**Kick-off: brushless digital hobby servo, standard size**

Builders of model helicopters, cars and small robots want a fast, strong servo for the trays they already own. We make small geared drives and will build 20,000 a year. Our finest gear cutter is module 0.3, and we can't grind bores under 3 mm.

**It must fit**
- A tray opening of 41 x 20.5 mm, with fixing holes on 49.5 x 10 mm, for the usual rubber grommets or M3 screws.
- No more than 32 mm below the tray's face and 18 mm above it.
- Horns with the 25-tooth, 5.9 mm spline, held by an M3 screw.
- A receiver with 0.64 mm pins at 2.54 mm pitch, which gives 6.0 to 8.4 V and pulses of 800 to 2,200 µs. The lead must reach at least 250 mm.

**It must do**
- 1.3 N m at stall on 7.4 V.
- 60 degrees in 0.065 s or less, unloaded, on 7.4 V.
- Hold 2 kg on a 20 mm horn without a time limit, in air at 30 °C.
- Turn 180 degrees between its end stops, at least 120 of them on command.
- Survive its own stall torque against an end stop.
- Show no more than 1.5 degrees of free play at the horn with the motor held.
- Know its position at switch-on, without a search move.
- Let the user turn the linkage by hand when the power is off.

**Conditions**
- Splashes, mud and dust, but no immersion.
- No more than 75 g with lead and plug.
- Users open these servos to change gears or repair a lead, so it must come apart and go back together with a screwdriver and a soldering iron.

**Cost**
Works cost is to stay under 30 euros, bought parts included. Much of that will go on the motor and electronics, so the mechanical parts can't take much machine time.

# The design

**How much reduction, and where it goes**

Torque and speed fix the ratio between them. A bought four-pole motor, 17 mm across and 15 long, turns 7,500 rpm per volt and has 1.35 Ω. That is 55,500 rpm at 7.4 V, and 1.27 mN m per ampere, or 5.73 mN m at 4.5 A. With the motor 35 K warmer, its magnets lose about 4%, which leaves 5.5. If the greased gears pass on 0.76 of the torque, 1.3 N m then needs at least 311:1. Sixty degrees in 0.065 s is 154 rpm at a steady speed, which allows at most 360:1. I take 323.4:1.

More turns in the winding would cost torque. Wound for 6,900 rpm per volt, the same motor has 1.6 Ω, or 1.82 Ω warm, and the 7.26 V behind the lead would drive only 4.0 A through it. At the same 323.4:1 the warm servo would then stall at about 1.30 N m, and 70 mΩ in the bridges and motor wires would bring that down to 1.25. At 281.6:1, with 9:48 at the motor, it would reach only about 1.13 N m even without those losses.

A worm would give 323:1 in little room, but the user couldn't turn the linkage with the power off. So I use spur gears. The tray leaves a body 20.2 wide. With 3.3:1 at the output, two further stages would need 9.9:1 each: 89 teeth on a nine-tooth pinion, 27 mm across at our finest module. So there are four stages: 8:49, 12:48 and 12:48 at module 0.3, then 10:33 at module 0.5. The largest wheel is 17.1 across.

The motor stands upright, because lying down it would need a right-angle stage. The axes run along the centre line: output at x = -10, a centre pin at 0.75, a short pin at 9.75. Carrying on in a line would put the next pin at 18.75, with a wheel of 7.49 radius beyond the end wall at 20.2. So the train folds back, and the first gear runs on the centre pin below the third. The motor then lands at x = 9.3, almost under the short pin. A hood on the gear deck covers the motor pinion and carries that pin's foot, and the second wheel is a top hat that turns round the hood.

**What stall does to the last stages**

I reckon with 1.3 N m here; a cold motor gives 1.41, which adds 8% to each load and stress below. At the output wheel's 8.25 mm pitch radius, 1.3 N m is 158 N on the teeth. The face is 4.3 wide, and I estimate 330 MPa at the roots. Module 0.3 would raise that 1.67 times, to about 550 MPa, which I won't ask of a pressed gear.

On the centre pin, the forces from the output wheel and the second pinion add up to about 220 N. Spread over the third gear's 7 mm, and taken at the middle of the 10.7 free span to be safe, they bend the pin with 220/4 x (10.7 - 3.5) = 396 N mm. That is about 510 MPa in a hardened 1.99 mm pin. A 1.5 mm pin would see nearly 1,200. Knurled brass bushes spread the pin's load into the plastic.

Two 6 x 10 x 2.5 ball bearings carry the output, 8.5 apart. The lower sits inside the gear's skirt, on a hollow boss of the deck, which saves height and leaves the middle free for the position sensor. The horn's 65 N, taken level with the spline's top, and the 168 N of tooth load, at their worst angle, put about 171 N on the lower bearing and 163 N on the upper. Such a bearing takes about 200 N standing.

The output gear is sintered steel. One pressing gives teeth, spline and stop lug, where cutting them would take three set-ups; the cost aim settles that. Turning, milling, hardening and grinding of the bearing seats follow. The lug meets stops in the cover at ±90 degrees: 1.3 N m at 6.3 mm is about 206 N, on some 2.7 x 2.0 mm, or 38 MPa on glass-filled nylon.

Each compound gear is a wheel pressed onto the shortened teeth of its pinion, so that the pinion can be hobbed right up to the wheel's face. The first pinion is bronze, because it turns at 9,100 rpm on a steel pin. The second and third are case-hardened. Their bores are too small for us to grind, so they are sized before a thin case is made. The wheels are aluminium, brass and tempered steel, in order of load.

**Heat, water and the case**

Holding 2 kg at 20 mm takes 0.39 N m. I rate it at 0.43, which is 1.3 mN m at the motor if friction gives no help, 1.1 A and 1.8 W when warm. Over some 60 cm² of surface, cover and cap included, at 10 W/m²K the case warms by about 30 K. A plastic case would add about 10 K through the wall round the motor and would hardly spread the heat along the case, so in 30 °C air it would reach the 70 °C at which the controller cuts back. So the middle case is aluminium, and the motor is bedded in it with heat-conducting silicone. An all-aluminium housing would mean milling the gear cover's bearing seat, posts and stops from solid, and the cost aim rules that out. The middle is a sawn 6063 extrusion with milled ends, anodised. Cover, cap and deck are moulded in PA6-GF30, which 20,000 a year pays for.

Silicone seals close both seams. O-rings seal the shaft and the four case screws, nylon washers the two top screws, and a rubber grommet the lead.

**Sensing and current**

Hall sensors in the motor count only from switch-on. A potentiometer with 220 degrees of track, coupled to the output gear by a nylon key, knows the angle at once. One board, 37.4 x 17.2, lies under the motor. It limits current to 4.5 A, and to 1.5 A after 0.6 s of stall. The lead is three 22 AWG cores, 300 long: 4.5 A loses about 0.14 V in it, and I can't spare much more, since the warm winding needs 6.9 V at stall and the bridges take some of the rest. Potentiometer and motor wires are looped, so that the board can be soldered 20 mm outside the case.

**Closing it, and opening it again**

Sensor, first gear and motor go on the deck, and the deck drops into the case. Cover seal, washers, second gear, output gear and third gear follow from above, then the cover. Two M1.6 top screws, tapped into the aluminium, keep the gearbox shut while the board is soldered and folded in. The cap and four long screws into the cover close the bottom. A lead repair therefore never disturbs the gears.

**Against the brief**

- Opening: met, body 40.4 x 20.2 in 41 x 20.5. The rubber snout at the lead stands out 1.5, so that end goes in first, tilted.
- Fixing holes: met, 4.5 mm on 49.5 x 10.
- Height: met, 28.5 of 32 below the tray's face and 16.1 of 18 above.
- Spline, M3 screw and plug: met, 25 teeth on 5.9 mm, a thread 5.5 deep, and sockets for 0.64 mm pins at 2.54 mm. Lead reach: met, 300 long, of which about 10 lies inside the case, for the 250 asked.
- Supply and pulses: provided for in the controller; to be tested.
- Stall torque: 5.73 mN m x 323.4 x 0.76 = 1.41 N m cold, and 1.35 N m with the motor 35 K warmer; to be tested. The warm winding has 14% more resistance, 1.54 Ω, and needs 6.93 V for 4.5 A. That leaves 0.33 V of the 7.26 behind the lead, so the bridges, shunt and motor wires may have about 70 mΩ between them. The margin is thin, and dry gears would use it up.
- Speed: 0.058 s by calculation with the motor already at full speed; to be tested. From rest it misses 0.065 s: the 3 g rotor, 3.5 mm in radius, has about 18 g mm², which 5.73 mN m brings to speed in 0.018 s at best. Half of that is lost, which makes at least 0.067 s before any braking, and more as the torque falls with speed. I have to ask the buyer whether the time counts from rest; if so, the motor needs a slimmer rotor.
- Holding 2 kg at 30 °C: about 60 °C at the case; to be tested. Above about 40 °C air the controller may cut back.
- Travel: met, 180 degrees between stops, 150 on command where 120 are asked.
- Stall against a stop: 38 MPa, or 41 at the cold motor's 1.41 N m; to be tested, with the lower bearing, which at that torque may carry 185 of its 200 N.
- Free play: 0.5 degrees from the teeth and an estimated 0.5 from the pins; to be tested.
- Position at switch-on: met by the potentiometer, whose 220 degrees cover the 180.
- Turning by hand: there is no brake or worm; the effort is to be tested.
- Splashes, mud and dust: every opening has a seal; to be tested.
- Mass: estimated at 66 g (motor 18, middle case 11, mouldings 9, output gear and bearings 8, other gears 7, the rest 13); to be weighed.
- Repair: met for the lead and the three upper gears, with screws and solder joints. To be tested for the first gear, whose edge lies 0.6 under the hood's post: if it can't be tilted out, the deck has to come out, and the motor then needs fresh silicone. That would miss the brief, and the post would need a flat on that side.
- Cost: not costed, so the 30 euros aren't shown; part prices and machine times must be added up before release. The extruded middle, moulded ends and pressed output gear serve it.

Two weak spots stay open. There is no clutch, so a hard knock on the horn can strip teeth; either the buyer agrees to a sprung horn, or the train needs a clutch. And the third wheel passes only 0.1 from the output gear's neck, so the moulded pin seats need checking on the first parts. Their tolerances have to be summed first, and the neck made slimmer if they can close the gap.

design.py (build123d, millimetres) builds the pieces and their assembly, and ends with product, the parts list, where each made piece names the folder of its shop programs. Its other words: bodies: what moves as one, the first standing still; joins: how the copies of a body hold; joints: a tree, each at 0 in the pose drawn; stops: copies that meet at the end of a range; couples: gears, screws, belts and cables; cables: drawn only; order: each copy with the way it comes from, and how far; show: about six seconds of the product at work; yearly: how many are made in a year; spec: the ratings, loads, sizes and flows of such a product; drives: what moves each axis; tools: tool points with their payload. Part 1 of 2:

FILE: design.py
"""Standard-size brushless digital servo: four spur stages, 323:1, 180 degrees, 1.3 N m at 7.4 V."""

import functools
import math
from collections import namedtuple

from build123d import *


# The case pieces are drawn upright: x along the case from its middle, y across, z up from the underside of the cap.

# Case
LENGTH, WIDTH, CORNER_R = 40.4, 20.2, 2.0
WALL, DRAFT, ROOT_R = 1.2, 0.5, 0.3
CAP_TOP, CASE_FOOT, CASE_TOP = 4.3, 4.7, 25.2
ROOM_L, ROOM_W = LENGTH - 2 * WALL, WIDTH - 2 * WALL
REBATE_R, SPIGOT_PLAY = 1.3, 0.1
SCREW_X, SCREW_Y, POST_R, NOTCH_R = 17.5, 7.4, 2.1, 1.15  # case screws and their posts
TOP_SCREW_X, TOP_SCREW_Y = -3.5, 8.05

# Gear cover
EAR_Z, EAR_T, EAR_L, EAR_W = 28.5, 2.2, 55.0, 19.4
EAR_HOLE_D, EAR_PITCH_X, EAR_PITCH_Y, EAR_SLOT = 4.5, 49.5, 10.0, 2.2  # the standard servo tray's pattern, for rubber grommets or M3 screws
EDGE_R, EAR_ROOT_R = 0.2, 0.5
GUSSET_T, GUSSET_SIZE = 1.8, 2.8
SHOULDER_Z, SHOULDER_BREAK_X, SHOULDER_END_Z, END_LEAN = 37.8, 0.4, 34.3, 1.3
CROWN_Z, CROWN_W, CROWN_START_X, CROWN_BREAK_X, CROWN_SLOPE = 39.3, 18.0, -17.9, 12.8, 37.0
BOSS_Z, BOSS_FOOT_D, BOSS_TOP_D, SHAFT_HOLE_D = 40.4, 14.8, 10.0, 6.3
FRAME_X, FRAME_L, FRAME_W, FRAME_H, FRAME_RIM = 6.0, 11.8, 16.6, 0.4, 0.8
LABEL_Z, LABEL_T, LABEL_R = CROWN_Z + 0.1, 0.2, 0.5
TOP_SCREW_SEAT_D, TOP_SCREW_HOLE_D, COLUMN_R = 2.9, 1.8, 1.8
WASHER_T = 0.2
PILOT_D, PILOT_TOP = 1.7, 33.0
STOP_Z, STOP_L, STOP_Y, STOP_CORE_D, STOP_CORE_Y = 34.2, 4.4, 4.4, 1.4, 6.8  # end stops
GEAR_ROOM = 0.15  # between the tips of a wheel and the case

# Middle case, inside
CASE_WALL, CHANNEL_W, CRADLE_D, CRADLE_MOUTH = 1.3, 2.8, 16.4, 12.4
RIB_Y, TAP_BOSS_R, TAP_DEPTH, TAP_DRILL_D, TAP_DRILL_DEPTH = 6.0, 1.6, 4.5, 1.25, 5.8
DECK_Z, BOARD_T, RELIEF_W, RELIEF_X = 23.4, 1.0, 14.0, (-2.7, 16.0)
LEDGE_Z, CASE_CHAMFER = CASE_FOOT + BOARD_T, 0.15
GROOVE_LIP, GROOVE_DEPTH, COVER_SEAL_W, COVER_SEAL_H = 0.5, 0.9, 0.55, 1.15  # the cover squeezes its seal by 22% and fills 85% of the groove

# Bottom cap and lead
HEAD_SEAT_D, HEAD_SEAT_Z, SEAL_POCKET_D, SEAL_POCKET_H, SCREW_HOLE_D = 3.7, 1.6, 2.8, 0.7, 2.2
REST_X, REST_Y, REST_T, REST_PLAY, CAP_POST_R = 9.0, 7.6, 1.0, 0.15, 2.5  # ribs under the board and corner posts
GASKET_T, GASKET_SINK, GASKET_LIP = 1.1, 0.5, 0.45  # the gasket's bead and its recess
GASKET_FLOOR = CAP_TOP - GASKET_SINK
WIRE_D, NOTCH_W, FLANGE_W, FLANGE_T, FLANGE_LIP, SNOUT_L = 1.5, 6.2, 8.4, 0.9, 0.6, 1.5  # grommet
NECK_PLAY, BEAD_W, BEAD_H, LEAD_GRIP = 0.08, 0.4, 0.15, 0.2
LEAD_Z = (WALL + GASKET_FLOOR) / 2
PAD_L, PAD_W, PAD_T, PAD_R = 15.0, 8.0, 3.5, 1.5

# Gear train: one end of each pinion is turned down to a toothed spigot, on which its wheel is pressed
# The pinions' tips are shortened to a land of 0.4 module; the contact ratios are 1.25 to 1.39.
# Teeth are thinned by a share of the module: the wheels by more, to run free wherever the moulded seats put the pins. The output has 1 degree of play.
BACKLASH, FINE_WHEEL_BACKLASH, OUTPUT_BACKLASH = 0.025, 0.15, 0.08
Gear = namedtuple("Gear", "module teeth shift addendum foot top backlash", defaults=[BACKLASH])
MOTOR_PINION = Gear(0.3, 8, 0.54, 0.8, 25.9, 27.5)  # module 0.3 is the finest hob, and this shift keeps it from undercutting eight teeth
FIRST_WHEEL = Gear(0.3, 49, -0.54, 1, 26.2, 27.4, FINE_WHEEL_BACKLASH)
FIRST_PINION = Gear(0.3, 12, 0.5, 0.9, 26.1, 29.3)  # 16 N at stall, 180 MPa at the root over its thin rim
SECOND_WHEEL = Gear(0.3, 48, -0.5, 1, 27.8, 29.2, FINE_WHEEL_BACKLASH)
SECOND_PINION = Gear(0.3, 12, 0.5, 0.9, 31.7, 36.6)  # 58 N, 290 MPa
THIRD_WHEEL = Gear(0.3, 48, -0.5, 1, 34.3, 36.5, FINE_WHEEL_BACKLASH)
THIRD_PINION = Gear(0.5, 10, 0.4, 0.9, 29.6, 36.6)  # 158 N, 330 MPa
OUTPUT_WHEEL = Gear(0.5, 33, -0.4, 1, 29.7, 34.0, OUTPUT_BACKLASH)
TOOTH_ROOT_R = 0.25  # pressed into the output wheel by its die; the other gears get their root radius from the hob
PRESSURE_ANGLE = 20
FIRST_SPIGOT_D, SECOND_SPIGOT_D, THIRD_SPIGOT_D, SPIGOT_LEAD = 3.9, 3.9, 5.2, 0.25
SOFT_GRIP, FIRM_GRIP = 0.04, 0.02  # on the diameter: in brass, and in aluminium or unhardened steel
HAT_D, HAT_BORE_D, HAT_CEILING, HAT_TOP = 8.4, 6.8, 31.8, 33.6
OUTPUT_X = -10.0
CENTRE_X = OUTPUT_X + OUTPUT_WHEEL.module * (OUTPUT_WHEEL.teeth + THIRD_PINION.teeth) / 2
SECOND_X = CENTRE_X + THIRD_WHEEL.module * (THIRD_WHEEL.teeth + SECOND_PINION.teeth) / 2
MOTOR_X = CENTRE_X + FIRST_WHEEL.module * (FIRST_WHEEL.teeth + MOTOR_PINION.teeth) / 2

# Gear pins, with the bores of their gears, bushes and thrust washers. The gears' bores allow for what the pressed wheels close them by
Pin = namedtuple("Pin", "x d length foot gear_bore bush_bore bush_d washer_z")
CENTRE_PIN = Pin(CENTRE_X, 1.99, 14.2, 24.2, 2.02, 2.0, 4.0, 29.35)  # 220 N at stall bend it by 0.03, at 500 MPa
SHORT_PIN = Pin(SECOND_X, 1.47, 9.5, 28.9, 1.5, 1.5, 3.0, 31.4)  # reamers start at 2, so its gear is sized with a round broach
BUSH_L, BUSH_GRIP, BUSH_LEAD, BUSH_WALL, COVER_BUSH_Z = 1.8, 0.04, 0.3, 1.0, 36.7  # the knurl stands about 0.1 over the bush
THRUST_D, THRUST_T, THRUST_PLAY = 3.1, 0.2, 0.1
GREASE = "lithium grease with PTFE, NLGI 2, 0.15 g in all, on the pins, washers, teeth and ball bearings"

# Output shaft: 25T servo spline, 5.9 across, with an M3 thread for the horn's screw
SPLINE_TEETH, SPLINE_D, SPLINE_ROOT_D, SPLINE_LAND, SPLINE_FOOT, SPLINE_TOP, SPLINE_CHAMFER = 25, 5.9, 5.3, 0.1, 40.3, 44.6, 0.4
HORN_THREAD_D, HORN_THREAD_L, HORN_DRILL_D, HORN_DRILL_L, DRILL_POINT, HORN_SINK = 3.0, 5.5, 2.5, 7.0, 0.45, 0.3
BEARING_BORE, BEARING_D, BEARING_T, INNER_RING_D, OUTER_RING_BORE = 6.0, 10.0, 2.5, 6.9, 8.9  # MR106
LOWER_BEARING_Z, UPPER_BEARING_Z, SKIRT_D, RING_RELIEF, END_PLAY = 28.2, 36.7, 12.0, 0.3, 0.15
SHAFT_SEAT_D, SHAFT_SHOULDER_Z = BEARING_BORE - 0.01, UPPER_BEARING_Z - END_PLAY  # g6: the shaft slides in the upper bearing
SEAL_CORD, SHAFT_SEAL_D, SHAFT_SEAL_TOP = 0.5, 6.8, 40.0
SLOT_L, SLOT_W, SLOT_DEPTH = 4.4, 1.8, 2.0
POCKET_D, COVER_SEAT_D = BEARING_D - 0.012, BEARING_D - 0.05  # N7 in steel, and a press fit in plastic
SHOULDER_D, HUB_D, HUB_TOP, NECK_ANGLE, NECK_RUNOUT_R = 6.6, 8.9, 36.3, 125, 2.5  # the hub is cut back to a neck where the third wheel passes
LUG_W, LUG_R, LUG_TOP, LUG_DRAFT = 3.0, 8.0, 36.2, 6  # the stop lug: 200 N at stall press the cover's stop with 38 MPa
TRAVEL, HORN_R = 90, 20.0

# Gear deck
RIM_T, RIM_H = 0.9, 1.2
DECK_TOP, PIP_R, PIP_H = CASE_TOP - 0.1, 0.3, 0.14  # the deck lies below the case's top, and the cover clamps it by crushing six pips
PEDESTAL_D, KEY_BORE_D, POT_SEAT_TOP, BRACE_T, BRACE_TOP = 6.7, 4.1, 25.8, 1.1, 27.8
HOOD_R, HOOD_BORE_D, HOOD_MOUTH, HOOD_CEILING, HOOD_ROOF, HOOD_POST_R = 3.1, 4.1, 0.9, 27.8, 30.0, 2.1
HOOD_RIB_R, HOOD_RIB_TOP, HOOD_RIB_ANGLE, PIN_PLAY = 6.5, 27.4, 55, 0.02
POT_Z, POT_SCREW_Y, POT_BOSS_D, POT_PILOT_D = 21.4, 6.9, 3.5, 1.35
SPRUE_X, SPRUE_D, SPRUE_DRAFT = -2.8, 3.0, 1  # between the potentiometer and the motor's cradle

# Motor, potentiometer and key
MOTOR_D, MOTOR_L, MOTOR_NOSE_D, MOTOR_NOSE_H, MOTOR_SHAFT_D, PINION_BORE_D, GLUE_GAP = 17.0, 15.0, 4.05, 1.0, 1.0, 0.95, 0.12
MOTOR_FOOT, KNURL_TEETH, KNURL_DEPTH = DECK_Z - MOTOR_L, 12, 0.05
MOTOR_SCREW_Y, MOTOR_TAP_L, MOTOR_HOLE_D, MOTOR_ROOM = 5.0, 3.2, 1.8, 0.3  # the motor hangs from the deck, clear of the cradle's floor
POT_SIZE, POT_H, POT_FLANGE_T, POT_BUSH_D, POT_BUSH_TOP, POT_LUG_X, POT_LUG_PITCH, POT_LUG_L = 10.0, 4.5, 0.5, 4.9, 25.6, -4.0, 2.5, 2.0
POT_SHAFT_D, POT_FLAT, POT_SHAFT_TOP = 2.0, 0.5, 29.4
KEY_D, KEY_Z, KEY_SHOULDER, KEY_TOP, KEY_FLAT = 3.8, 26.4, 30.8, 32.7, 1.4
TONGUE_PLAY, CRUSH_R, CRUSH_GRIP, CRUSH_PITCH, SOCKET_PLAY = 0.1, 0.3, 0.045, 1.6, 0.06

Screw = namedtuple("Screw", "d pitch length thread head_d head_h")
CASE_SCREW = Screw(2.0, 0.4, 30.0, 8.0, 3.5, 1.3)
TOP_SCREW = Screw(1.6, 0.35, 18.0, 6.0, 2.6, 1.2)
SENSOR_SCREW = Screw(1.7, 0.5, 4.0, 4.0, 3.2, 1.4)
MOTOR_SCREW = Screw(1.6, 0.35, 4.0, 4.0, 3.2, 1.3)

# Control board and its solder holes
BOARD_L, BOARD_W, BOARD_NOTCH_R, POWER_HOLE_D, SIGNAL_HOLE_D = 37.4, 17.2, CAP_POST_R + 0.2, 1.0, 0.7
LEAD_PADS = [(-12.6, y) for y in (-2.3, 0, 2.3)]  # ground, supply, signal
POT_PADS = [(-15.6, y) for y in (-POT_LUG_PITCH, 0, POT_LUG_PITCH)]
BRIDGE_X = 9.0
PHASE_PADS = [(BRIDGE_X + x, 4.7) for x in (-5, 0, 5)]
HALL_PADS = [(BRIDGE_X + 1.7 * k, -5.9) for k in range(-2, 3)]

# The motor's leads lie in nested hairpins between its back and the board, the Hall leads under the phases
Leads = namedtuple("Leads", "d pitch z pads colours")
PHASE_LEADS = Leads(0.8, 1.0, 8.0, PHASE_PADS, ("blue", "yellow", "green"))
HALL_LEADS = Leads(0.5, 0.7, 7.2, HALL_PADS, ("red", "blue", "yellow", "green", "black"))
TAG_X, HAIRPIN_X = 15.0, 1.5

# Plug: JR servo socket for 0.64 square pins at 2.54 pitch
PLUG_W, PLUG_L, PLUG_T, PLUG_STEP, PLUG_GRIP_L, PLUG_PITCH, PLUG_WAY = 7.8, 15.0, 2.4, 0.3, 5.6, 2.54, 1.8
PLUG_GRIP_W, CONTACT_SEAM = 8.3, 0.1
WINDOW_Y, WINDOW_L, LATCH_L, PLUG_FRONT = 3.6, 1.7, 2.8, 0.8
PLUG_AT, PLUG_TURN = (43.7, -35.4, 0), 5

UP = (Align.CENTER, Align.CENTER, Align.MIN)
DOWN = (Align.CENTER, Align.CENTER, Align.MAX)
CORNERS = [(sx, sy) for sx in (-1, 1) for sy in (-1, 1)]
CASE_SCREWS = [(sx * SCREW_X, sy * SCREW_Y) for sx, sy in CORNERS]
TOP_SCREWS = [(TOP_SCREW_X, s * TOP_SCREW_Y) for s in (-1, 1)]
POT_SCREWS = [(OUTPUT_X, s * POT_SCREW_Y) for s in (-1, 1)]
MOTOR_SCREWS = [(MOTOR_X, s * MOTOR_SCREW_Y) for s in (-1, 1)]


def level(z):
    return Plane.XY.offset(z)


def polar(radius, angle):
    return radius * math.cos(angle), radius * math.sin(angle)


def tip_d(gear):
    return gear.module * (gear.teeth + 2 * gear.addendum + 2 * gear.shift)


def root_d(gear):
    return gear.module * (gear.teeth - 2.5 + 2 * gear.shift)


def toothed(gear, outside_d=None, less=0.0):
    """The outline of an involute gear with a tooth on +x, topped to outside_d and thinned all round by less."""
    alpha, pitch_r = math.radians(PRESSURE_ANGLE), gear.module * gear.teeth / 2
    base_r, root_r, tip_r = pitch_r * math.cos(alpha), root_d(gear) / 2 - less, (outside_d or tip_d(gear)) / 2 - less
    thickness = gear.module * (math.pi / 2 + 2 * gear.shift * math.tan(alpha) - gear.backlash) - 2 * less
    start_r = max(base_r, root_r)

    def half(r):
        roll = math.acos(min(base_r / r, 1))
        return thickness / (2 * pitch_r) + math.tan(alpha) - alpha - math.tan(roll) + roll

    flank, step = [start_r + (tip_r - start_r) * share for share in (0, 0.1, 0.3, 0.65, 1)], 2 * math.pi / gear.teeth
    with BuildLine() as tooth:
        for side in (-1, 1):
            for radii in (flank[:3], flank[2:]):
                ThreePointArc(*[polar(r, side * half(r)) for r in radii])
            if start_r > root_r:
                Line(*[polar(r, side * half(start_r)) for r in (root_r, start_r)])
        ThreePointArc(*[polar(tip_r, side * half(tip_r)) for side in (-1, 0, 1)])
        ThreePointArc(*[polar(root_r, step / 2 + side * (step / 2 - half(start_r))) for side in (-1, 0, 1)])
    with BuildSketch() as outline:
        make_face([edge.rotate(Axis.Z, 360 * k / gear.teeth) for k in range(gear.teeth) for edge in tooth.edges()])
    return outline.sketch


def corner_blocks(radius):
    """Four blocks, each rounded about its case screw and running out past the case's corner."""
    with BuildSketch() as blocks:
        with Locations(*[(sx * (SCREW_X + 4 - radius), sy * (SCREW_Y + 4 - radius)) for sx, sy in CORNERS]):
            RectangleRounded(8, 8, radius)
    return blocks.sketch


def spigot_outline():
    """What enters a rebate of the middle case, with its corners open round the case screws."""
    with BuildSketch() as outline:
        Rectangle(ROOM_L - SPIGOT_PLAY, ROOM_W - SPIGOT_PLAY)
        add(corner_blocks(NOTCH_R), mode=Mode.SUBTRACT)
    return outline.sketch


def rim_band(outer, inner):
    """The band between two distances in from the case's outline."""
    with BuildSketch() as band:
        for inset, mode in ((outer, Mode.ADD), (inner, Mode.SUBTRACT)):
            RectangleRounded(LENGTH - 2 * inset, WIDTH - 2 * inset, max(CORNER_R - inset, REBATE_R), mode=mode)
    return band.sketch


def above_shoulder(drop=0.0):
    """All that lies above the cover's shoulder, lowered by drop."""
    fall = (SHOULDER_Z - SHOULDER_END_Z) / (LENGTH / 2 - SHOULDER_BREAK_X)
    with BuildPart() as air:
        with BuildSketch(Plane.XZ) as side:
            Polygon((-30, SHOULDER_Z - drop), (SHOULDER_BREAK_X, SHOULDER_Z - drop), (SHOULDER_BREAK_X + 30, SHOULDER_Z - drop - 30 * fall),
                    (SHOULDER_BREAK_X + 30, 50), (-30, 50), align=None)
            fillet(side.vertices().sort_by_distance((SHOULDER_BREAK_X, SHOULDER_Z))[0], 25)
        extrude(amount=WIDTH, both=True)
    return air.part


def crown_slope(drop=0.0):
    slope = math.radians(CROWN_SLOPE)
    return Plane((CROWN_BREAK_X, 0, CROWN_Z), z_dir=(math.sin(slope), 0, math.cos(slope))).offset(-drop)


@functools.cache
def cover_skin():
    """The outside of the gear cover. Its mould parts at the underside of the ears."""
    lean = (SHOULDER_Z + 1 - EAR_Z) * math.tan(math.radians(DRAFT))
    with BuildPart() as crown:
        with BuildSketch(level(EAR_Z + EAR_T)):
            with Locations(((CROWN_START_X + LENGTH / 2 + 4) / 2, 0)):
                RectangleRounded(LENGTH / 2 + 4 - CROWN_START_X, CROWN_W, 1.5)
        extrude(amount=CROWN_Z - EAR_Z - EAR_T, taper=DRAFT)
        split(bisect_by=crown_slope(), keep=Keep.BOTTOM)
        fillet([e for e in crown.edges() if e.length > 10 and e.center().X > CROWN_BREAK_X + 2 and e.center().Z > EAR_Z + EAR_T + 2], 1.0)
        fillet(crown.faces().sort_by(Axis.Z)[-1].edges(), 0.4)
        with Locations((LENGTH / 2 - 0.7, 0, EAR_Z)):
            Box(10, WIDTH, 12, align=(Align.MIN, Align.CENTER, Align.MIN), mode=Mode.SUBTRACT)
    with BuildPart() as boss:
        with BuildSketch(Plane.XZ):
            top, foot = (OUTPUT_X + BOSS_TOP_D / 2, BOSS_Z), (OUTPUT_X + BOSS_FOOT_D / 2, CROWN_Z - 0.02)
            with BuildLine():
                crest = TangentArc(top, (top[0] + 1.0, BOSS_Z - 0.4), tangent=(1, 0))
                TangentArc(crest @ 1, foot, tangent=crest % 1)
                Polyline(foot, (OUTPUT_X, foot[1]), (OUTPUT_X, BOSS_Z), top)
            make_face()
        revolve(axis=Axis((OUTPUT_X, 0, 0), (0, 0, 1)))
    with BuildPart() as ears:
        with BuildSketch(level(EAR_Z)) as plan:
            Rectangle(EAR_L, EAR_W)
            fillet(plan.vertices(), 0.3)
        extrude(amount=EAR_T, taper=DRAFT)
        fillet(ears.faces().sort_by(Axis.Z)[-1].edges(), EDGE_R)
        with BuildSketch(level(EAR_Z)):
            with GridLocations(EAR_PITCH_X, EAR_PITCH_Y, 2, 2):
                Circle(EAR_HOLE_D / 2)
            with GridLocations(EAR_L, EAR_PITCH_Y, 2, 2):
                Rectangle(EAR_HOLE_D, EAR_SLOT)
        extrude(amount=EAR_T, mode=Mode.SUBTRACT)
    with BuildPart() as gussets:
        with BuildSketch(Plane.XZ):
            foot, tip = EAR_Z + EAR_T, LENGTH / 2 + GUSSET_SIZE
            Polygon((-tip - 1, foot - 1), (tip + 1, foot - 1), (tip - 4, foot + 4), (4 - tip, foot + 4), align=None)
        extrude(amount=GUSSET_T / 2, both=True)
        fillet([e for e in gussets.edges() if 5 < e.length < 10], EDGE_R)
        split(bisect_by=level(foot + 3.2), keep=Keep.BOTTOM)
        split(bisect_by=level(foot - 0.1))
    with BuildPart() as walls:
        with BuildSketch(level(EAR_Z)):
            RectangleRounded(LENGTH, WIDTH, CORNER_R)
        with BuildSketch(level(SHOULDER_Z + 1)):
            with Locations(((END_LEAN - lean) / 2, 0)):
                RectangleRounded(LENGTH - END_LEAN - lean, WIDTH - 2 * lean, CORNER_R)
        loft(ruled=True)
        # The end walls blend into the ears
        with Locations((0, 0, EAR_Z)):
            Box(EAR_L, 2 * WIDTH, EAR_T, align=UP)
        fillet(walls.faces().sort_by_distance((0, WIDTH - 1, EAR_Z + EAR_T))[0].inner_wires()[0].edges(), EAR_ROOT_R)
        with BuildSketch(level(EAR_Z)):
            RectangleRounded(LENGTH, WIDTH, CORNER_R)
            Rectangle(LENGTH + 4 * EAR_ROOT_R, EAR_W - 3 * EDGE_R)
        extrude(amount=CROWN_Z - EAR_Z, mode=Mode.INTERSECT)
    with BuildPart() as frame:
        with BuildSketch(level(CROWN_Z - 0.5)):
            with Locations((FRAME_X, 0)):
                RectangleRounded(FRAME_L, FRAME_W, 0.4)
        extrude(amount=FRAME_H + 0.5)
        fillet(frame.faces().sort_by(Axis.Z)[-1].edges(), EDGE_R)
    with BuildPart() as skin:
        add(walls.part)
        add(above_shoulder(), mode=Mode.SUBTRACT)
        split(bisect_by=crown_slope(), keep=Keep.BOTTOM)
        fillet([e for e in skin.edges() if e.bounding_box().min.Z > EAR_Z + EAR_T + 1 and (e.center().X < 19 or e.length < 10 or e.center().X > 20)], 0.4)
        with BuildSketch(level(EAR_Z)):
            RectangleRounded(LENGTH, WIDTH, CORNER_R)
        extrude(amount=CASE_TOP - EAR_Z, taper=DRAFT)
        add(crown.part)
        fillet([e for e in skin.edges(Select.NEW) if e.length > 2 and e.center().X < LENGTH / 2 - 1], ROOT_R)  # the crown blends into the shoulder
        add([boss.part, ears.part, gussets.part, frame.part])
        with BuildSketch(level(LABEL_Z)):
            with Locations((FRAME_X, 0)):
                RectangleRounded(FRAME_L - 2 * FRAME_RIM, FRAME_W - 2 * FRAME_RIM, 0.3)
        extrude(amount=FRAME_H, mode=Mode.SUBTRACT)
        with Locations(*[(x, y, SHOULDER_Z - WASHER_T) for x, y in TOP_SCREWS]):
            Cylinder(TOP_SCREW_SEAT_D / 2, 3, align=UP, mode=Mode.SUBTRACT)
    return skin.part


def end_stops(ceiling):
    """Two cored blocks on the side walls, backed by the top screws' columns. Their faces lean as the flanks of the stop lug do.."""
    face_x = OUTPUT_X + LUG_W / 2 - (ceiling - OUTPUT_WHEEL.top) * math.tan(math.radians(LUG_DRAFT))
    with BuildPart() as stops:
        with BuildSketch(level(ceiling)):
            with Locations(*[(face_x + STOP_L / 2, s * (STOP_Y + WIDTH / 2) / 2) for s in (-1, 1)]):
                Rectangle(STOP_L, WIDTH / 2 - STOP_Y)
        extrude(amount=STOP_Z - ceiling, taper=LUG_DRAFT)
        add(cored(OUTPUT_X, BEARING_D / 2 + 0.1, STOP_Z, ceiling), mode=Mode.SUBTRACT)
        with Locations(*[(face_x + STOP_L / 2, s * STOP_CORE_Y, STOP_Z) for s in (-1, 1)]):
            Cone(STOP_CORE_D / 2, STOP_CORE_D / 2 - 0.05, ceiling - STOP_Z, align=UP, mode=Mode.SUBTRACT)
    return stops.part


def cored(x, radius, open_z, closed_z):
    """Round room on the centre line, which widens by the draft from closed_z to open_z."""
    with BuildPart() as room:
        with BuildSketch(level(closed_z)):
            with Locations((x, 0)):
                Circle(radius)
        extrude(amount=open_z - closed_z, taper=-DRAFT)
    return room.part


@functools.cache
def cover_room():
    """The inside of the gear cover."""
    ceiling = CROWN_Z - WALL
    with BuildPart() as loft_room:
        with BuildSketch(level(EAR_Z + EAR_T)):
            with Locations((0.7, 0)):
                RectangleRounded(LENGTH - 5.2, CROWN_W - 2 * WALL, 1.5)
        extrude(amount=ceiling - EAR_Z - EAR_T, taper=DRAFT)
        split(bisect_by=crown_slope(WALL), keep=Keep.BOTTOM)
    with BuildPart() as room:
        with BuildSketch(level(CASE_TOP)):
            RectangleRounded(ROOM_L, ROOM_W, 1.0)
        with BuildSketch(level(SHOULDER_Z)):
            with Locations((0.3, 0)):
                RectangleRounded(ROOM_L - 0.9, ROOM_W - 0.25, 1.0)
        loft(ruled=True)
        add(above_shoulder(WALL), mode=Mode.SUBTRACT)
        split(bisect_by=crown_slope(WALL), keep=Keep.BOTTOM)
        add(loft_room.part)
        # Posts for the case screws and columns for the top screws
        with BuildSketch(level(ceiling)):
            add(corner_blocks(POST_R))
            with Locations(*[(x, y + math.copysign(2, y)) for x, y in TOP_SCREWS]):
                SlotCenterToCenter(4, 2 * COLUMN_R, rotation=90)
        extrude(amount=CASE_TOP - ceiling, taper=DRAFT, mode=Mode.SUBTRACT)
        # Bearing housing and bush bosses, with a web between the housing and the centre pin's boss
        with BuildSketch(level(ceiling)):
            with Locations((OUTPUT_X, 0)):
                Circle(BEARING_D / 2 + WALL)
            with Locations((OUTPUT_X - 6, 0)):
                Rectangle(4, 5)
            with Locations(((OUTPUT_X + BEARING_D / 2 + CENTRE_X) / 2, 0)):
                Rectangle(CENTRE_X - OUTPUT_X - BEARING_D / 2, WALL)
            for pin in (CENTRE_PIN, SHORT_PIN):
                with Locations((pin.x, 0)):
                    Circle(pin.bush_d / 2 + BUSH_WALL)
        extrude(amount=UPPER_BEARING_Z + 0.2 - ceiling, mode=Mode.SUBTRACT)
        add(end_stops(ceiling), mode=Mode.SUBTRACT)
        # Room for the wheels
        add(cored(OUTPUT_X, tip_d(OUTPUT_WHEEL) / 2 + GEAR_ROOM, CASE_TOP, STOP_Z))
        add(cored(CENTRE_X, tip_d(THIRD_WHEEL) / 2 + GEAR_ROOM, CASE_TOP, COVER_BUSH_Z + 0.1))
        add(cored(CENTRE_X, tip_d(FIRST_WHEEL) / 2 + GEAR_ROOM, CASE_TOP, SECOND_WHEEL.foot))
        # Seats and holes
        with Locations((OUTPUT_X, 0, UPPER_BEARING_Z)):
            Cone(COVER_SEAT_D / 2 + 0.3, COVER_SEAT_D / 2, 0.5, align=UP)
            Cylinder(COVER_SEAT_D / 2, BEARING_T, align=UP)
            Cylinder(OUTER_RING_BORE / 2, BEARING_T + 0.15, align=UP)
            Cylinder(SHAFT_SEAL_D / 2, SHAFT_SEAL_TOP - UPPER_BEARING_Z, align=UP)
            Cylinder(SHAFT_HOLE_D / 2, BOSS_Z - UPPER_BEARING_Z, align=UP)
        for pin in (CENTRE_PIN, SHORT_PIN):
            with Locations((pin.x, 0, COVER_BUSH_Z)):
                Cylinder((pin.bush_d - BUSH_GRIP) / 2, BUSH_L, align=UP)
        with Locations(*[(x, y, CASE_TOP) for x, y in CASE_SCREWS]):
            Cone(PILOT_D / 2 + 0.02, PILOT_D / 2 - 0.05, PILOT_TOP - CASE_TOP, align=UP)
            Cone(PILOT_D / 2 + 0.2, PILOT_D / 2, 0.5, align=UP)
        with Locations(*[(x, y, CASE_TOP) for x, y in TOP_SCREWS]):
            Cone(TOP_SCREW_HOLE_D / 2 + 0.06, TOP_SCREW_HOLE_D / 2 - 0.05, SHOULDER_Z - CASE_TOP, align=UP)
    return room.part


def make_gear_cover():
    with BuildPart() as cover:
        add(cover_skin())
        add(cover_room(), mode=Mode.SUBTRACT)
    return cover.part


def case_section():
    """The extrusion: a bay for the electronics, the motor's cradle and a channel for each case screw."""
    inside_l, inside_w = LENGTH - 2 * CASE_WALL, WIDTH - 2 * CASE_WALL
    with BuildSketch() as bay:
        with Locations(((MOTOR_X - SCREW_X + CHANNEL_W / 2 + CASE_WALL) / 2, 0)):
            Rectangle(MOTOR_X + SCREW_X - CHANNEL_W / 2 - CASE_WALL, inside_w)
        with Locations((-inside_l / 2 + 3, 0)):
            Rectangle(4, 2 * RIB_Y)
        with Locations((-SCREW_X, 0)):
            SlotCenterToCenter(2 * SCREW_Y, CHANNEL_W, rotation=90)
        with Locations((MOTOR_X, 0)):
            Circle(MOTOR_D / 2 + CASE_WALL, mode=Mode.SUBTRACT)
        with Locations(*[(x, y + math.copysign(1, y)) for x, y in TOP_SCREWS]):
            SlotCenterToCenter(2, 2 * TAP_BOSS_R, rotation=90, mode=Mode.SUBTRACT)
        fillet([v for v in bay.vertices() if abs(v.Y) > inside_w / 2 - 0.01 or abs(abs(v.Y) - RIB_Y) < 0.01], 0.5)
    with BuildSketch() as cradle:
        with Locations((MOTOR_X, 0)):
            Circle(CRADLE_D / 2)
        with Locations((SCREW_X - 2, 0)):
            Rectangle(4, CRADLE_MOUTH)
        with Locations((SCREW_X, 0)):
            SlotCenterToCenter(2 * SCREW_Y, CHANNEL_W, rotation=90)
        fillet([v for v in cradle.vertices() if abs(abs(v.Y) - CRADLE_MOUTH / 2) < 0.01], 0.4)
    with BuildSketch() as section:
        RectangleRounded(LENGTH, WIDTH, CORNER_R)
        add([bay.sketch, cradle.sketch], mode=Mode.SUBTRACT)
    return section.sketch


def make_middle_case():
    with BuildPart() as case:
        with BuildSketch(level(CASE_FOOT)):
            add(case_section())
        extrude(amount=CASE_TOP - CASE_FOOT)
        chamfer([e for end in (0, -1) for e in case.faces().sort_by(Axis.Z)[end].outer_wire().edges()], CASE_CHAMFER)
        # The seal's groove, whose inner wall is the deck's edge, rebates for the deck and the board, and a way for the motor's leads
        with BuildSketch(level(CASE_TOP)):
            RectangleRounded(LENGTH - 2 * GROOVE_LIP, WIDTH - 2 * GROOVE_LIP, CORNER_R - GROOVE_LIP)
        extrude(amount=-GROOVE_DEPTH, mode=Mode.SUBTRACT)
        with BuildSketch(level(DECK_Z)):
            RectangleRounded(ROOM_L, ROOM_W, REBATE_R)
        extrude(amount=CASE_TOP - DECK_Z, mode=Mode.SUBTRACT)
        with BuildSketch(level(CASE_FOOT)):
            RectangleRounded(ROOM_L, ROOM_W, REBATE_R)
        extrude(amount=BOARD_T, mode=Mode.SUBTRACT)
        with BuildSketch(level(LEDGE_Z)):
            with Locations((sum(RELIEF_X) / 2, 0)):
                RectangleRounded(RELIEF_X[1] - RELIEF_X[0], RELIEF_W, REBATE_R)
        extrude(amount=MOTOR_FOOT + MOTOR_ROOM - LEDGE_Z, mode=Mode.SUBTRACT)
        with Locations((MOTOR_X, 0, DECK_Z)):
            Cylinder((MOTOR_D + GLUE_GAP) / 2, MOTOR_L + MOTOR_ROOM, align=DOWN, mode=Mode.SUBTRACT)
        with Locations(*[(x, y, DECK_Z) for x, y in TOP_SCREWS]):
            Cylinder(TOP_SCREW.d / 2, TAP_DEPTH, align=DOWN, mode=Mode.SUBTRACT)
            Cylinder(TAP_DRILL_D / 2, TAP_DRILL_DEPTH, align=DOWN, mode=Mode.SUBTRACT)
    return case.part


@functools.cache
def cap_skin():
    """The outside of the bottom cap, with the seats of the case screws."""
    with BuildPart() as skin:
        with BuildSketch(level(CAP_TOP)):
            RectangleRounded(LENGTH, WIDTH, CORNER_R)
        extrude(amount=-CAP_TOP, taper=DRAFT)
        fillet(skin.faces().sort_by(Axis.Z)[0].edges(), 0.3)
        with Locations(*CASE_SCREWS):
            Cylinder(HEAD_SEAT_D / 2, HEAD_SEAT_Z, align=UP, mode=Mode.SUBTRACT)
            Cylinder(SEAL_POCKET_D / 2, HEAD_SEAT_Z + SEAL_POCKET_H, align=UP, mode=Mode.SUBTRACT)
    return skin.part


def make_bottom_cap():
    with BuildPart() as cap:
        add(cap_skin())
        # The hollow, the notch for the grommet and all within
        with BuildSketch(level(CAP_TOP)):
            Rectangle(ROOM_L - SPIGOT_PLAY, ROOM_W - SPIGOT_PLAY)
            add(corner_blocks(CAP_POST_R), mode=Mode.SUBTRACT)
        extrude(amount=HEAD_SEAT_Z + 1 - CAP_TOP, mode=Mode.SUBTRACT)
        with BuildSketch(level(HEAD_SEAT_Z + 1)):
            Rectangle(ROOM_L - SPIGOT_PLAY, ROOM_W - SPIGOT_PLAY)
            add(corner_blocks(CAP_POST_R + 0.3), mode=Mode.SUBTRACT)
        extrude(amount=WALL - HEAD_SEAT_Z - 1, mode=Mode.SUBTRACT)
        fillet(cap.faces().sort_by_distance((0, 0, WALL))[0].edges(), ROOT_R)
        with Locations((-LENGTH / 2, 0, WALL)):
            Box(4 * WALL, NOTCH_W, CAP_TOP, align=UP, mode=Mode.SUBTRACT)
        with BuildSketch(level(CAP_TOP)):
            add(rim_band(GASKET_LIP, WALL + SPIGOT_PLAY / 2))
        extrude(amount=-GASKET_SINK, mode=Mode.SUBTRACT)
        # Corner posts centre the cap in the case's rebate and limit the gasket's squeeze
        with BuildSketch(level(CAP_TOP)):
            add(corner_blocks(CAP_POST_R))
            add(spigot_outline(), mode=Mode.INTERSECT)
        extrude(amount=LEDGE_Z - CAP_TOP)
        with Locations(*[(sx * REST_X, sy * (REST_Y + (ROOM_W - SPIGOT_PLAY) / 2) / 2, WALL) for sx, sy in CORNERS]):
            Box(REST_T, (ROOM_W - SPIGOT_PLAY) / 2 - REST_Y, CASE_FOOT - REST_PLAY - WALL, align=UP)
        with Locations(*CASE_SCREWS):
            Cylinder(SCREW_HOLE_D / 2, CAP_TOP, align=UP, mode=Mode.SUBTRACT)
    return cap.part


@functools.cache
def deck_hollows():
    """The bores that are cored from the deck's underside."""
    with BuildPart() as hollows:
        with Locations((OUTPUT_X, 0, DECK_Z)):
            Cylinder(POT_BUSH_D / 2 + 0.03, POT_SEAT_TOP - DECK_Z, align=UP)
            Cone(KEY_BORE_D / 2 + 0.04, KEY_BORE_D / 2 - 0.03, LOWER_BEARING_Z + BEARING_T - DECK_Z, align=UP)
        with Locations((MOTOR_X, 0, DECK_Z)):
            Cone(HOOD_BORE_D / 2, HOOD_BORE_D / 2 - 0.04, HOOD_CEILING - DECK_Z, align=UP)
        with Locations(*[(x, y, POT_Z) for x, y in POT_SCREWS]):
            Cylinder(POT_PILOT_D / 2, SENSOR_SCREW.length + 0.2, align=UP)
        with Locations(*[(x, y, DECK_Z) for x, y in MOTOR_SCREWS]):
            Cylinder(MOTOR_HOLE_D / 2, DECK_TOP - DECK_Z, align=UP)
    return hollows.part


def deck_sprue(length):
    with BuildPart() as sprue:
        with BuildSketch(level(DECK_Z)):
            with Locations((SPRUE_X, 0)):
                Circle(SPRUE_D / 2)
        extrude(amount=-length, taper=SPRUE_DRAFT)
    return sprue.part


def make_gear_deck():
    with BuildPart() as deck:
        with BuildSketch(level(DECK_Z)):
            add(spigot_outline())
        extrude(amount=DECK_TOP - DECK_Z)
        # Rims that centre the cover, between its posts and columns
        with BuildSketch(level(DECK_TOP)):
            Rectangle(ROOM_L - SPIGOT_PLAY, ROOM_W - SPIGOT_PLAY)
            Rectangle(ROOM_L - SPIGOT_PLAY - 2 * RIM_T, ROOM_W - SPIGOT_PLAY - 2 * RIM_T, mode=Mode.SUBTRACT)
            add(corner_blocks(POST_R + 0.2), mode=Mode.SUBTRACT)
            with Locations((TOP_SCREW_X, 0)):
                Rectangle(2 * COLUMN_R + 0.4, WIDTH, mode=Mode.SUBTRACT)
        extrude(amount=RIM_H, taper=3)
        with BuildSketch(level(DECK_Z)):
            with Locations(*[(x, y + math.copysign(1, y)) for x, y in TOP_SCREWS]):
                SlotCenterToCenter(2, TOP_SCREW_HOLE_D, rotation=90)
        extrude(amount=DECK_TOP - DECK_Z, mode=Mode.SUBTRACT)
        post_pip, column_pip = (NOTCH_R + POST_R) / 2 * math.cos(math.pi / 4), (TOP_SCREW_HOLE_D / 2 + COLUMN_R) / 2
        with Locations(*[(sx * (SCREW_X - post_pip), sy * (SCREW_Y - post_pip), DECK_TOP) for sx, sy in CORNERS],
                       *[(x - column_pip, y, DECK_TOP) for x, y in TOP_SCREWS]):
            Cone(PIP_R, PIP_R - PIP_H, PIP_H, align=UP)
        # Pedestal and boss of the lower bearing, braced to the rims against the tooth force
        with Locations((OUTPUT_X, 0, DECK_TOP)):
            Cone(PEDESTAL_D / 2 + 0.04, PEDESTAL_D / 2, LOWER_BEARING_Z - DECK_TOP, align=UP)
            Cylinder(BEARING_BORE / 2, LOWER_BEARING_Z + BEARING_T - DECK_TOP, align=UP)
        chamfer(deck.edges().sort_by(Axis.Z)[-1], 0.3)
        fillet(deck.edges().filter_by(GeomType.CIRCLE).filter_by(lambda e: e.radius > PEDESTAL_D / 2).sort_by(Axis.Z)[0], 2 * ROOT_R)
        with BuildSketch(Plane.YZ.offset(OUTPUT_X)):
            reach = (ROOM_W - SPIGOT_PLAY - RIM_T) / 2
            Polygon((-reach, DECK_TOP), (reach, DECK_TOP), (reach, DECK_TOP + RIM_H), (PEDESTAL_D / 2, BRACE_TOP), (-PEDESTAL_D / 2, BRACE_TOP),
                    (-reach, DECK_TOP + RIM_H), align=None)
        extrude(amount=BRACE_T / 2, both=True)
        add(cored(CENTRE_X, tip_d(FIRST_WHEEL) / 2 + GEAR_ROOM, LOWER_BEARING_Z, FIRST_WHEEL.foot - 0.3), mode=Mode.SUBTRACT)
        # Ribbed hood over the motor pinion, open toward the first gear, with a post whose four crush ribs grip the short pin
        with BuildSketch(level(DECK_TOP)):
            with Locations((SECOND_X, 0)):
                Circle(HOOD_R)
            with Locations((MOTOR_X - HOOD_MOUTH - HOOD_R, 0)):
                Rectangle(2 * HOOD_R, 3 * HOOD_R, mode=Mode.SUBTRACT)
        extrude(amount=HOOD_ROOF - DECK_TOP, taper=DRAFT)
        for angle in (-HOOD_RIB_ANGLE, 0, HOOD_RIB_ANGLE):
            with BuildSketch(Plane(Pos(SECOND_X, 0) * Rot(0, 0, angle) * Rot(90, 0, 0))):
                Polygon((HOOD_POST_R, DECK_TOP), (HOOD_RIB_R, DECK_TOP), (HOOD_R + 0.5, HOOD_RIB_TOP), (HOOD_POST_R, HOOD_RIB_TOP), align=None)
            extrude(amount=RIM_T / 2, both=True)
        with Locations((SECOND_X, 0, HOOD_CEILING)):
            Cone(HOOD_POST_R, HOOD_POST_R - 0.04, SHORT_PIN.washer_z - HOOD_CEILING, align=UP)
        with BuildSketch(level(SHORT_PIN.foot)):
            with Locations((SECOND_X, 0)):
                Circle((SHORT_PIN.d + PIN_PLAY) / 2)
                with PolarLocations(SHORT_PIN.d / 2 - CRUSH_GRIP + CRUSH_R, 4):
                    Circle(CRUSH_R, mode=Mode.SUBTRACT)
        extrude(amount=SHORT_PIN.washer_z - SHORT_PIN.foot, mode=Mode.SUBTRACT)
        with Locations((SECOND_X, 0, SHORT_PIN.washer_z)):
            Cone(SHORT_PIN.d / 2 - 0.1, SHORT_PIN.d / 2 + 0.2, 0.3, align=DOWN, mode=Mode.SUBTRACT)
        with Locations((CENTRE_X, 0, DECK_TOP)):
            Cylinder(CENTRE_PIN.bush_d / 2 + BUSH_WALL, CENTRE_PIN.foot + BUSH_L - 0.2 - DECK_TOP, align=UP)
        with Locations((CENTRE_X, 0, CENTRE_PIN.foot)):
            Cylinder((CENTRE_PIN.bush_d - BUSH_GRIP) / 2, BUSH_L, align=UP, mode=Mode.SUBTRACT)
        with Locations(*[(x, y, POT_Z) for x, y in POT_SCREWS]):
            Cylinder(POT_BOSS_D / 2, DECK_Z - POT_Z, align=UP)
        with Locations(*[(x, y, DECK_TOP) for x, y in POT_SCREWS]):
            Cylinder(POT_BOSS_D / 2 - 0.2, RIM_H, align=UP)
        # Every edge fits the rebate, so the deck is fed from below, and the sprue is cut level with the bosses
        add(deck_sprue(DECK_Z - POT_Z))
        add(deck_hollows(), mode=Mode.SUBTRACT)
    return deck.part


def make_case_gasket():
    """A bead, drawn free, that the case screws squeeze from 1.1 to 0.9, and a flange that fills the seam. Its middle lies on z = 0."""
    with BuildPart() as gasket:
        extrude(rim_band(GASKET_LIP + 0.05, WALL), GASKET_T / 2, both=True)
        fillet(gasket.edges().filter_by(Plane.XY), ROOT_R)
        with BuildSketch(level(GASKET_SINK - (CASE_FOOT - GASKET_FLOOR) / 2)):
            add(rim_band(0, WALL - 0.4))
        extrude(amount=CASE_FOOT - CAP_TOP)
    return gasket.part


def make_cover_seal():
    """Moulded to the shape of its groove, and drawn free. Its middle lies on z = 0.."""
    middle = (GROOVE_LIP + WALL) / 2
    with BuildPart() as seal:
        with BuildSketch(mode=Mode.PRIVATE) as path:
            RectangleRounded(LENGTH - 2 * middle, WIDTH - 2 * middle, CORNER_R - middle)
        with BuildSketch(Plane(path.wire() @ 0, x_dir=(0, 0, 1), z_dir=path.wire() % 0)):
            SlotOverall(COVER_SEAL_H, COVER_SEAL_W)
        sweep(path=path.wire())
    return seal.part


def lead_section(core_d):
    """Hugs each of the three cores, and is open between them."""
    with BuildSketch() as hole:
        with GridLocations(WIRE_D, 0, 3, 1):
            Circle(core_d / 2)
        Rectangle(2 * WIRE_D, WIRE_D / 3)
    return hole.sketch


def lead_way(reach):
    """The lead's own size in the neck, and tight in the snout, which is free to stretch."""
    with BuildPart() as way_through:
        for core_d, side in ((WIRE_D, 1), (WIRE_D - LEAD_GRIP, -1)):
            with BuildSketch(Plane.YZ):
                add(lead_section(core_d))
            extrude(amount=side * reach)
    return way_through.part


def make_grommet():
    """Drawn free, and glued on the lead, which runs along x. The origin lies in the cap's outer face.."""
    # Only the bead is squeezed: with it the neck fills 98% of the notch. The inner flange rises behind the gasket and keeps it on its seat.
    neck_l, notch_h = WALL + SPIGOT_PLAY / 2, GASKET_FLOOR - WALL
    neck_w, neck_h = NOTCH_W - NECK_PLAY, notch_h - NECK_PLAY
    with BuildPart() as grommet:
        with BuildSketch(Plane.YZ.offset(neck_l / 2)):
            Rectangle(neck_w + 2 * BEAD_H, neck_h + 2 * BEAD_H)
        extrude(amount=BEAD_W / 2, both=True)
        fillet(grommet.edges().filter_by(Plane.YZ), BEAD_H - 0.01)
        with BuildSketch(Plane.YZ):
            Rectangle(neck_w, neck_h)
        extrude(amount=neck_l)
        with BuildSketch(Plane.YZ.offset(neck_l)):
            with Locations((0, FLANGE_LIP / 2)):
                RectangleRounded(FLANGE_W, notch_h + FLANGE_LIP, 0.5)
        extrude(amount=FLANGE_T)
        with BuildSketch(Plane.YZ):
            RectangleRounded(FLANGE_W, notch_h + 2 * FLANGE_LIP + 0.4, 0.8)
        extrude(amount=-SNOUT_L, taper=15)
        add(lead_way(5), mode=Mode.SUBTRACT)
    return grommet.part


def make_label():
    with BuildPart() as label:
        with BuildSketch():
            RectangleRounded(FRAME_L - 2 * FRAME_RIM - 0.3, FRAME_W - 2 * FRAME_RIM - 0.3, LABEL_R)
        extrude(amount=LABEL_T)
    return label.part


def make_board_pad():
    """Self-adhesive insulating foam between the power transistors and the cap."""
    with BuildPart() as pad:
        with BuildSketch():
            RectangleRounded(PAD_L, PAD_W, PAD_R)
        extrude(amount=PAD_T)
    return pad.part


def board_outline():
    with BuildSketch() as outline:
        Rectangle(BOARD_L, BOARD_W)
        add(corner_blocks(BOARD_NOTCH_R), mode=Mode.SUBTRACT)
    return outline.sketch


def make_control_board():
    with BuildPart() as board:
        extrude(board_outline(), BOARD_T)
        for pads, hole_d in ((LEAD_PADS + PHASE_PADS, POWER_HOLE_D), (POT_PADS + HALL_PADS, SIGNAL_HOLE_D)):
            with Locations(*pads):
                Hole(hole_d / 2)
    return board.part


def output_height(z):
    """The output gear's own z starts at the foot of its skirt."""
    return z - LOWER_BEARING_Z


def spline_corners():
    """Straight-sided serrations with a small land at crest and root."""
    step = 2 * math.pi / SPLINE_TEETH
    return [polar(d / 2, (k + half) * step + side * SPLINE_LAND / d)
            for k in range(SPLINE_TEETH) for half, d in ((0, SPLINE_D), (0.5, SPLINE_ROOT_D)) for side in (-1, 1)]


def output_outline():
    """The three gaps behind the stop lug never come into mesh, and are left full."""
    with BuildSketch() as full:
        half_angle = 3 * math.pi / OUTPUT_WHEEL.teeth
        Circle(tip_d(OUTPUT_WHEEL) / 2)
        Polygon((0, 0), *[polar(2 * LUG_R, math.pi + side * half_angle) for side in (-1, 1)], align=None, mode=Mode.INTERSECT)
    with BuildSketch() as outline:
        add([toothed(OUTPUT_WHEEL), full.sketch])
        fillet([v for v in outline.vertices() if math.hypot(v.X, v.Y) < root_d(OUTPUT_WHEEL) / 2 + 0.01], TOOTH_ROOT_R)
    return outline.sketch


def stop_lug():
    """Pressed with the gear: a bar on the wheel's face, rooted in the hub."""
    with BuildPart() as lug:
        with BuildSketch(level(output_height(OUTPUT_WHEEL.top))):
            with Locations((-(LUG_R + SHOULDER_D / 2) / 2, 0)):
                RectangleRounded(LUG_R - SHOULDER_D / 2, LUG_W, 0.4)
        extrude(amount=LUG_TOP - OUTPUT_WHEEL.top, taper=LUG_DRAFT)
    return lug.part

def make_output_gear():
    h = output_height
    with BuildPart() as spline:
        with BuildSketch(level(h(SPLINE_FOOT))):
            Polygon(*spline_corners(), align=None)
        extrude(amount=SPLINE_TOP - SPLINE_FOOT)
        with Locations((0, 0, h(SPLINE_TOP))):
            Cone(SPLINE_D / 2 - SPLINE_CHAMFER + 5, SPLINE_D / 2 - SPLINE_CHAMFER, 5, align=DOWN, mode=Mode.INTERSECT)
    with BuildPart() as gear:
        # Skirt, wheel, hub, stop lug, shoulder and bearing seat
        with BuildSketch(Plane.XZ):
            Polygon((0, 0), (SKIRT_D / 2, 0), (SKIRT_D / 2, h(OUTPUT_WHEEL.top)), (HUB_D / 2, h(OUTPUT_WHEEL.top)), (HUB_D / 2, h(HUB_TOP)),
                    (SHOULDER_D / 2, h(HUB_TOP)), (SHOULDER_D / 2, h(SHAFT_SHOULDER_Z)), (SHAFT_SEAT_D / 2, h(SHAFT_SHOULDER_Z)),
                    (SHAFT_SEAT_D / 2, h(SPLINE_FOOT) - 0.2), (SPLINE_D / 2, h(SPLINE_FOOT)), (0, h(SPLINE_FOOT)), align=None)
        revolve(axis=Axis.Z)
        with BuildSketch(level(h(OUTPUT_WHEEL.top))):
            with BuildLine(mode=Mode.PRIVATE) as neck:
                CenterArc((0, 0), SHOULDER_D / 2 + NECK_RUNOUT_R, -NECK_ANGLE, 2 * NECK_ANGLE)
            SlotArc(neck.edge(), 2 * NECK_RUNOUT_R)
        extrude(amount=HUB_TOP - OUTPUT_WHEEL.top, mode=Mode.SUBTRACT)
        with BuildSketch(level(h(OUTPUT_WHEEL.foot))):
            add(output_outline())
        extrude(amount=OUTPUT_WHEEL.top - OUTPUT_WHEEL.foot)
        add(stop_lug())
        add(spline.part)
        # Pocket of the lower bearing and the key's slot
        Cylinder(POCKET_D / 2, BEARING_T, align=UP, mode=Mode.SUBTRACT)
        Cone(POCKET_D / 2 + 0.3, POCKET_D / 2, 0.3, align=UP, mode=Mode.SUBTRACT)
        Cylinder(OUTER_RING_BORE / 2, BEARING_T + RING_RELIEF, align=UP, mode=Mode.SUBTRACT)
        with BuildSketch(level(BEARING_T + RING_RELIEF)):
            SlotOverall(SLOT_L, SLOT_W)
        extrude(amount=SLOT_DEPTH, mode=Mode.SUBTRACT)
        with Locations((0, 0, h(SPLINE_TOP))):
            Cylinder(HORN_THREAD_D / 2, HORN_THREAD_L, align=DOWN, mode=Mode.SUBTRACT)
            Cylinder(HORN_DRILL_D / 2, HORN_DRILL_L, align=DOWN, mode=Mode.SUBTRACT)
            Cone(HORN_THREAD_D / 2, HORN_THREAD_D / 2 + HORN_SINK, HORN_SINK, align=DOWN, mode=Mode.SUBTRACT)
        with Locations((0, 0, h(SPLINE_TOP) - HORN_DRILL_L)):
            Cone(0, HORN_DRILL_D / 2, DRILL_POINT, align=DOWN, mode=Mode.SUBTRACT)
    return gear.part


def pinion(gear, bore_d, spigot_d=None, spigot=None):
    """A pinion standing on z = 0, whose teeth are topped to spigot_d between the shoulder and the chamfered end of spigot."""
    with BuildPart() as part:
        extrude(toothed(gear), gear.top - gear.foot)
        if spigot:
            shoulder, end = (z - gear.foot for z in spigot)
            with BuildSketch(Plane.XZ):
                Polygon((spigot_d / 2, shoulder), (spigot_d / 2, end + math.copysign(SPIGOT_LEAD, shoulder - end)), (spigot_d / 2 - SPIGOT_LEAD, end),
                        (tip_d(gear), end), (tip_d(gear), shoulder), align=None)
            revolve(axis=Axis.Z, mode=Mode.SUBTRACT)
        Hole(bore_d / 2)
    return part.part


def mouth_d(on_pinion):
    return root_d(on_pinion) + 2 * SPIGOT_LEAD


def toothed_hole(on_pinion, spigot_d, grip, mouth_z, far_z):
    """Broached to grip a pinion's spigot, and countersunk at its mouth."""
    with BuildPart() as hole:
        with BuildSketch(level(mouth_z)):
            add(toothed(on_pinion, spigot_d, grip / 2))
        extrude(amount=far_z - mouth_z)
        with BuildSketch(level(mouth_z)):
            Circle(mouth_d(on_pinion) / 2)
        extrude(amount=math.copysign(2 * SPIGOT_LEAD, far_z - mouth_z), taper=45)
    return hole.part


def wheel(gear, on_pinion, spigot_d, grip, spigot):
    """A flat wheel standing on z = 0."""
    width = gear.top - gear.foot
    with BuildPart() as part:
        extrude(toothed(gear), width)
        add(toothed_hole(on_pinion, spigot_d, grip, *((width, 0) if spigot[0] == gear.top else (0, width))), mode=Mode.SUBTRACT)
    return part.part


# Each spigot runs from its shoulder to its end.
FIRST_SPIGOT = (FIRST_WHEEL.top, FIRST_PINION.foot)
SECOND_SPIGOT = (HAT_TOP, SECOND_PINION.foot)
THIRD_SPIGOT = (THIRD_WHEEL.foot, THIRD_PINION.top)


def make_motor_pinion():
    return pinion(MOTOR_PINION, PINION_BORE_D)


def make_first_pinion():
    return pinion(FIRST_PINION, CENTRE_PIN.gear_bore, FIRST_SPIGOT_D, FIRST_SPIGOT)


def make_second_pinion():
    return pinion(SECOND_PINION, SHORT_PIN.gear_bore, SECOND_SPIGOT_D, SECOND_SPIGOT)


def make_third_pinion():
    return pinion(THIRD_PINION, CENTRE_PIN.gear_bore, THIRD_SPIGOT_D, THIRD_SPIGOT)


def make_first_wheel():
    return wheel(FIRST_WHEEL, FIRST_PINION, FIRST_SPIGOT_D, FIRM_GRIP, FIRST_SPIGOT)


def make_third_wheel():
    return wheel(THIRD_WHEEL, THIRD_PINION, THIRD_SPIGOT_D, FIRM_GRIP, THIRD_SPIGOT)


def make_second_wheel():
    """A top hat that covers the deck's hood."""
    with BuildPart() as hat:
        extrude(toothed(SECOND_WHEEL), SECOND_WHEEL.top - SECOND_WHEEL.foot)
        Cylinder(HAT_D / 2, HAT_TOP - SECOND_WHEEL.foot, align=UP)
        Cylinder(HAT_BORE_D / 2, HAT_CEILING - SECOND_WHEEL.foot, align=UP, mode=Mode.SUBTRACT)
        add(toothed_hole(SECOND_PINION, SECOND_SPIGOT_D, SOFT_GRIP, HAT_TOP - SECOND_WHEEL.foot, 0), mode=Mode.SUBTRACT)
    return hat.part


def bush_for(pin):
    """Knurled outside, with a lead-in for its seat at z = 0 and one for the pin at its mouth."""
    with BuildPart() as bush:
        Cylinder(pin.bush_d / 2, BUSH_L, align=UP)
        chamfer(bush.edges().sort_by(Axis.Z)[0], BUSH_LEAD)
        with Locations((0, 0, BUSH_L)):
            CounterSinkHole(pin.bush_bore / 2, pin.bush_bore / 2 + BUSH_LEAD, counter_sink_angle=90)
    return bush.part


def make_pin_bush():
    return bush_for(CENTRE_PIN)


def make_short_pin_bush():
    return bush_for(SHORT_PIN)


def make_sensor_key():
    """Couples the potentiometer's flatted shaft to the slot in the output gear. Crush ribs take up the play at both ends.."""
    with BuildPart() as key:
        Cone(KEY_D / 2, KEY_D / 2 - 0.05, KEY_SHOULDER - KEY_Z, align=UP)
        # A flat keeps the gate's stub clear of the deck's bore
        split(bisect_by=Plane((0, KEY_FLAT, 0), z_dir=(0, *polar(1, math.radians(DRAFT)))), keep=Keep.BOTTOM)
        with BuildSketch(level(KEY_SHOULDER - KEY_Z)):
            SlotOverall(KEY_D - 0.2, SLOT_W - TONGUE_PLAY)
        extrude(amount=KEY_TOP - KEY_SHOULDER)
        chamfer(key.faces().sort_by(Axis.Z)[-1].edges(), 0.3)
        with Locations((0, 0, KEY_SHOULDER - KEY_Z)):
            with GridLocations(CRUSH_PITCH, SLOT_W + 2 * (CRUSH_GRIP - CRUSH_R), 2, 2):
                Cylinder(CRUSH_R, KEY_TOP - KEY_SHOULDER - 0.6, align=UP)
        with BuildSketch():
            Circle((POT_SHAFT_D + SOCKET_PLAY) / 2)
            with Locations((0, POT_FLAT + 1)):
                Rectangle(2 * POT_SHAFT_D, 2, mode=Mode.SUBTRACT)
            with PolarLocations(POT_SHAFT_D / 2 - CRUSH_GRIP + CRUSH_R, 2, -135, 180):
                Circle(CRUSH_R, mode=Mode.SUBTRACT)
        extrude(amount=POT_SHAFT_TOP - KEY_Z, mode=Mode.SUBTRACT)
    return key.part


# Bought pieces

def make_motor_stator():
    """Can, winding and Hall board of the motor."""
    with BuildPart() as stator:
        Cylinder(MOTOR_D / 2, MOTOR_L, align=DOWN)
        chamfer(stator.edges().filter_by(GeomType.CIRCLE), 0.1)
        Cylinder(MOTOR_NOSE_D / 2, MOTOR_NOSE_H, align=UP)
        with Locations((0, 0, -2)):
            Cylinder(3.7, MOTOR_L - 5, align=DOWN, mode=Mode.SUBTRACT)
        with Locations((0, 0, 1 - MOTOR_L)):
            Cylinder(MOTOR_SHAFT_D / 2 + 0.02, MOTOR_L + 1, align=UP, mode=Mode.SUBTRACT)
        with Locations((0, MOTOR_SCREW_Y), (0, -MOTOR_SCREW_Y)):
            Cylinder(MOTOR_SCREW.d / 2, MOTOR_TAP_L, align=DOWN, mode=Mode.SUBTRACT)
    return stator.part


def make_motor_rotor():
    """Shaft and magnet of the motor, with a straight knurl for the pinion."""
    with BuildPart() as rotor:
        with Locations((0, 0, 1.1 - MOTOR_L)):
            Cylinder(MOTOR_SHAFT_D / 2, MOTOR_PINION.top - MOTOR_FOOT - 1.1, align=UP)
        chamfer(rotor.edges().sort_by(Axis.Z)[-1], 0.1)
        with BuildSketch(level(MOTOR_PINION.foot - DECK_Z)):
            with PolarLocations(MOTOR_SHAFT_D / 2 + KNURL_DEPTH, KNURL_TEETH):
                RegularPolygon(2 * KNURL_DEPTH, 4)
        extrude(amount=MOTOR_PINION.top - MOTOR_PINION.foot, mode=Mode.SUBTRACT)
        with Locations((0, 0, -2.1)):
            Cylinder(3.5, MOTOR_L - 5.2, align=DOWN)
    return rotor.part


def make_potentiometer():
    """Its flange's upper face lies on z = 0.."""
    with BuildPart() as pot:
        with BuildSketch():
            RectangleRounded(POT_SIZE, POT_SIZE, 1.5)
        extrude(amount=-POT_H)
        with BuildSketch():
            SlotCenterToCenter(2 * POT_SCREW_Y, POT_BOSS_D, rotation=90)
            with Locations((0, POT_SCREW_Y), (0, -POT_SCREW_Y)):
                Circle(0.95, mode=Mode.SUBTRACT)
        extrude(amount=-POT_FLANGE_T)
        Cylinder(POT_BUSH_D / 2, POT_BUSH_TOP - POT_Z, align=UP)
        chamfer(pot.edges().sort_by(Axis.Z)[-1], 0.3)
        with Locations(*[(POT_LUG_X, k * POT_LUG_PITCH, -POT_H) for k in (-1, 0, 1)]):
            Box(0.3, 1.0, POT_LUG_L, align=DOWN)
        with Locations((0, 0, 1 - POT_H)):
            Cylinder(POT_SHAFT_D / 2 + 0.02, 12, align=UP, mode=Mode.SUBTRACT)
            Cylinder(3.6, 1.6, align=UP, mode=Mode.SUBTRACT)
    return pot.part


def make_potentiometer_shaft():
    """With its wiper disc."""
    with BuildPart() as shaft:
        with Locations((0, 0, 1.05 - POT_H)):
            Cylinder(3.5, 1.5, align=UP)
            Cylinder(POT_SHAFT_D / 2, POT_SHAFT_TOP - POT_Z + POT_H - 1.05, align=UP)
        with Locations((0, POT_FLAT + 1, KEY_Z - POT_Z)):
            Box(2 * POT_SHAFT_D, 2, POT_SHAFT_TOP, align=UP, mode=Mode.SUBTRACT)
    return shaft.part


def make_bearing_inner():
    with BuildPart() as ring:
        Cylinder(INNER_RING_D / 2, BEARING_T, align=UP)
        with Locations((0, 0, 0.3)):
            Cylinder(OUTER_RING_BORE / 2 - 0.02, BEARING_T - 0.6, align=UP)
        Hole(BEARING_BORE / 2)
    return ring.part
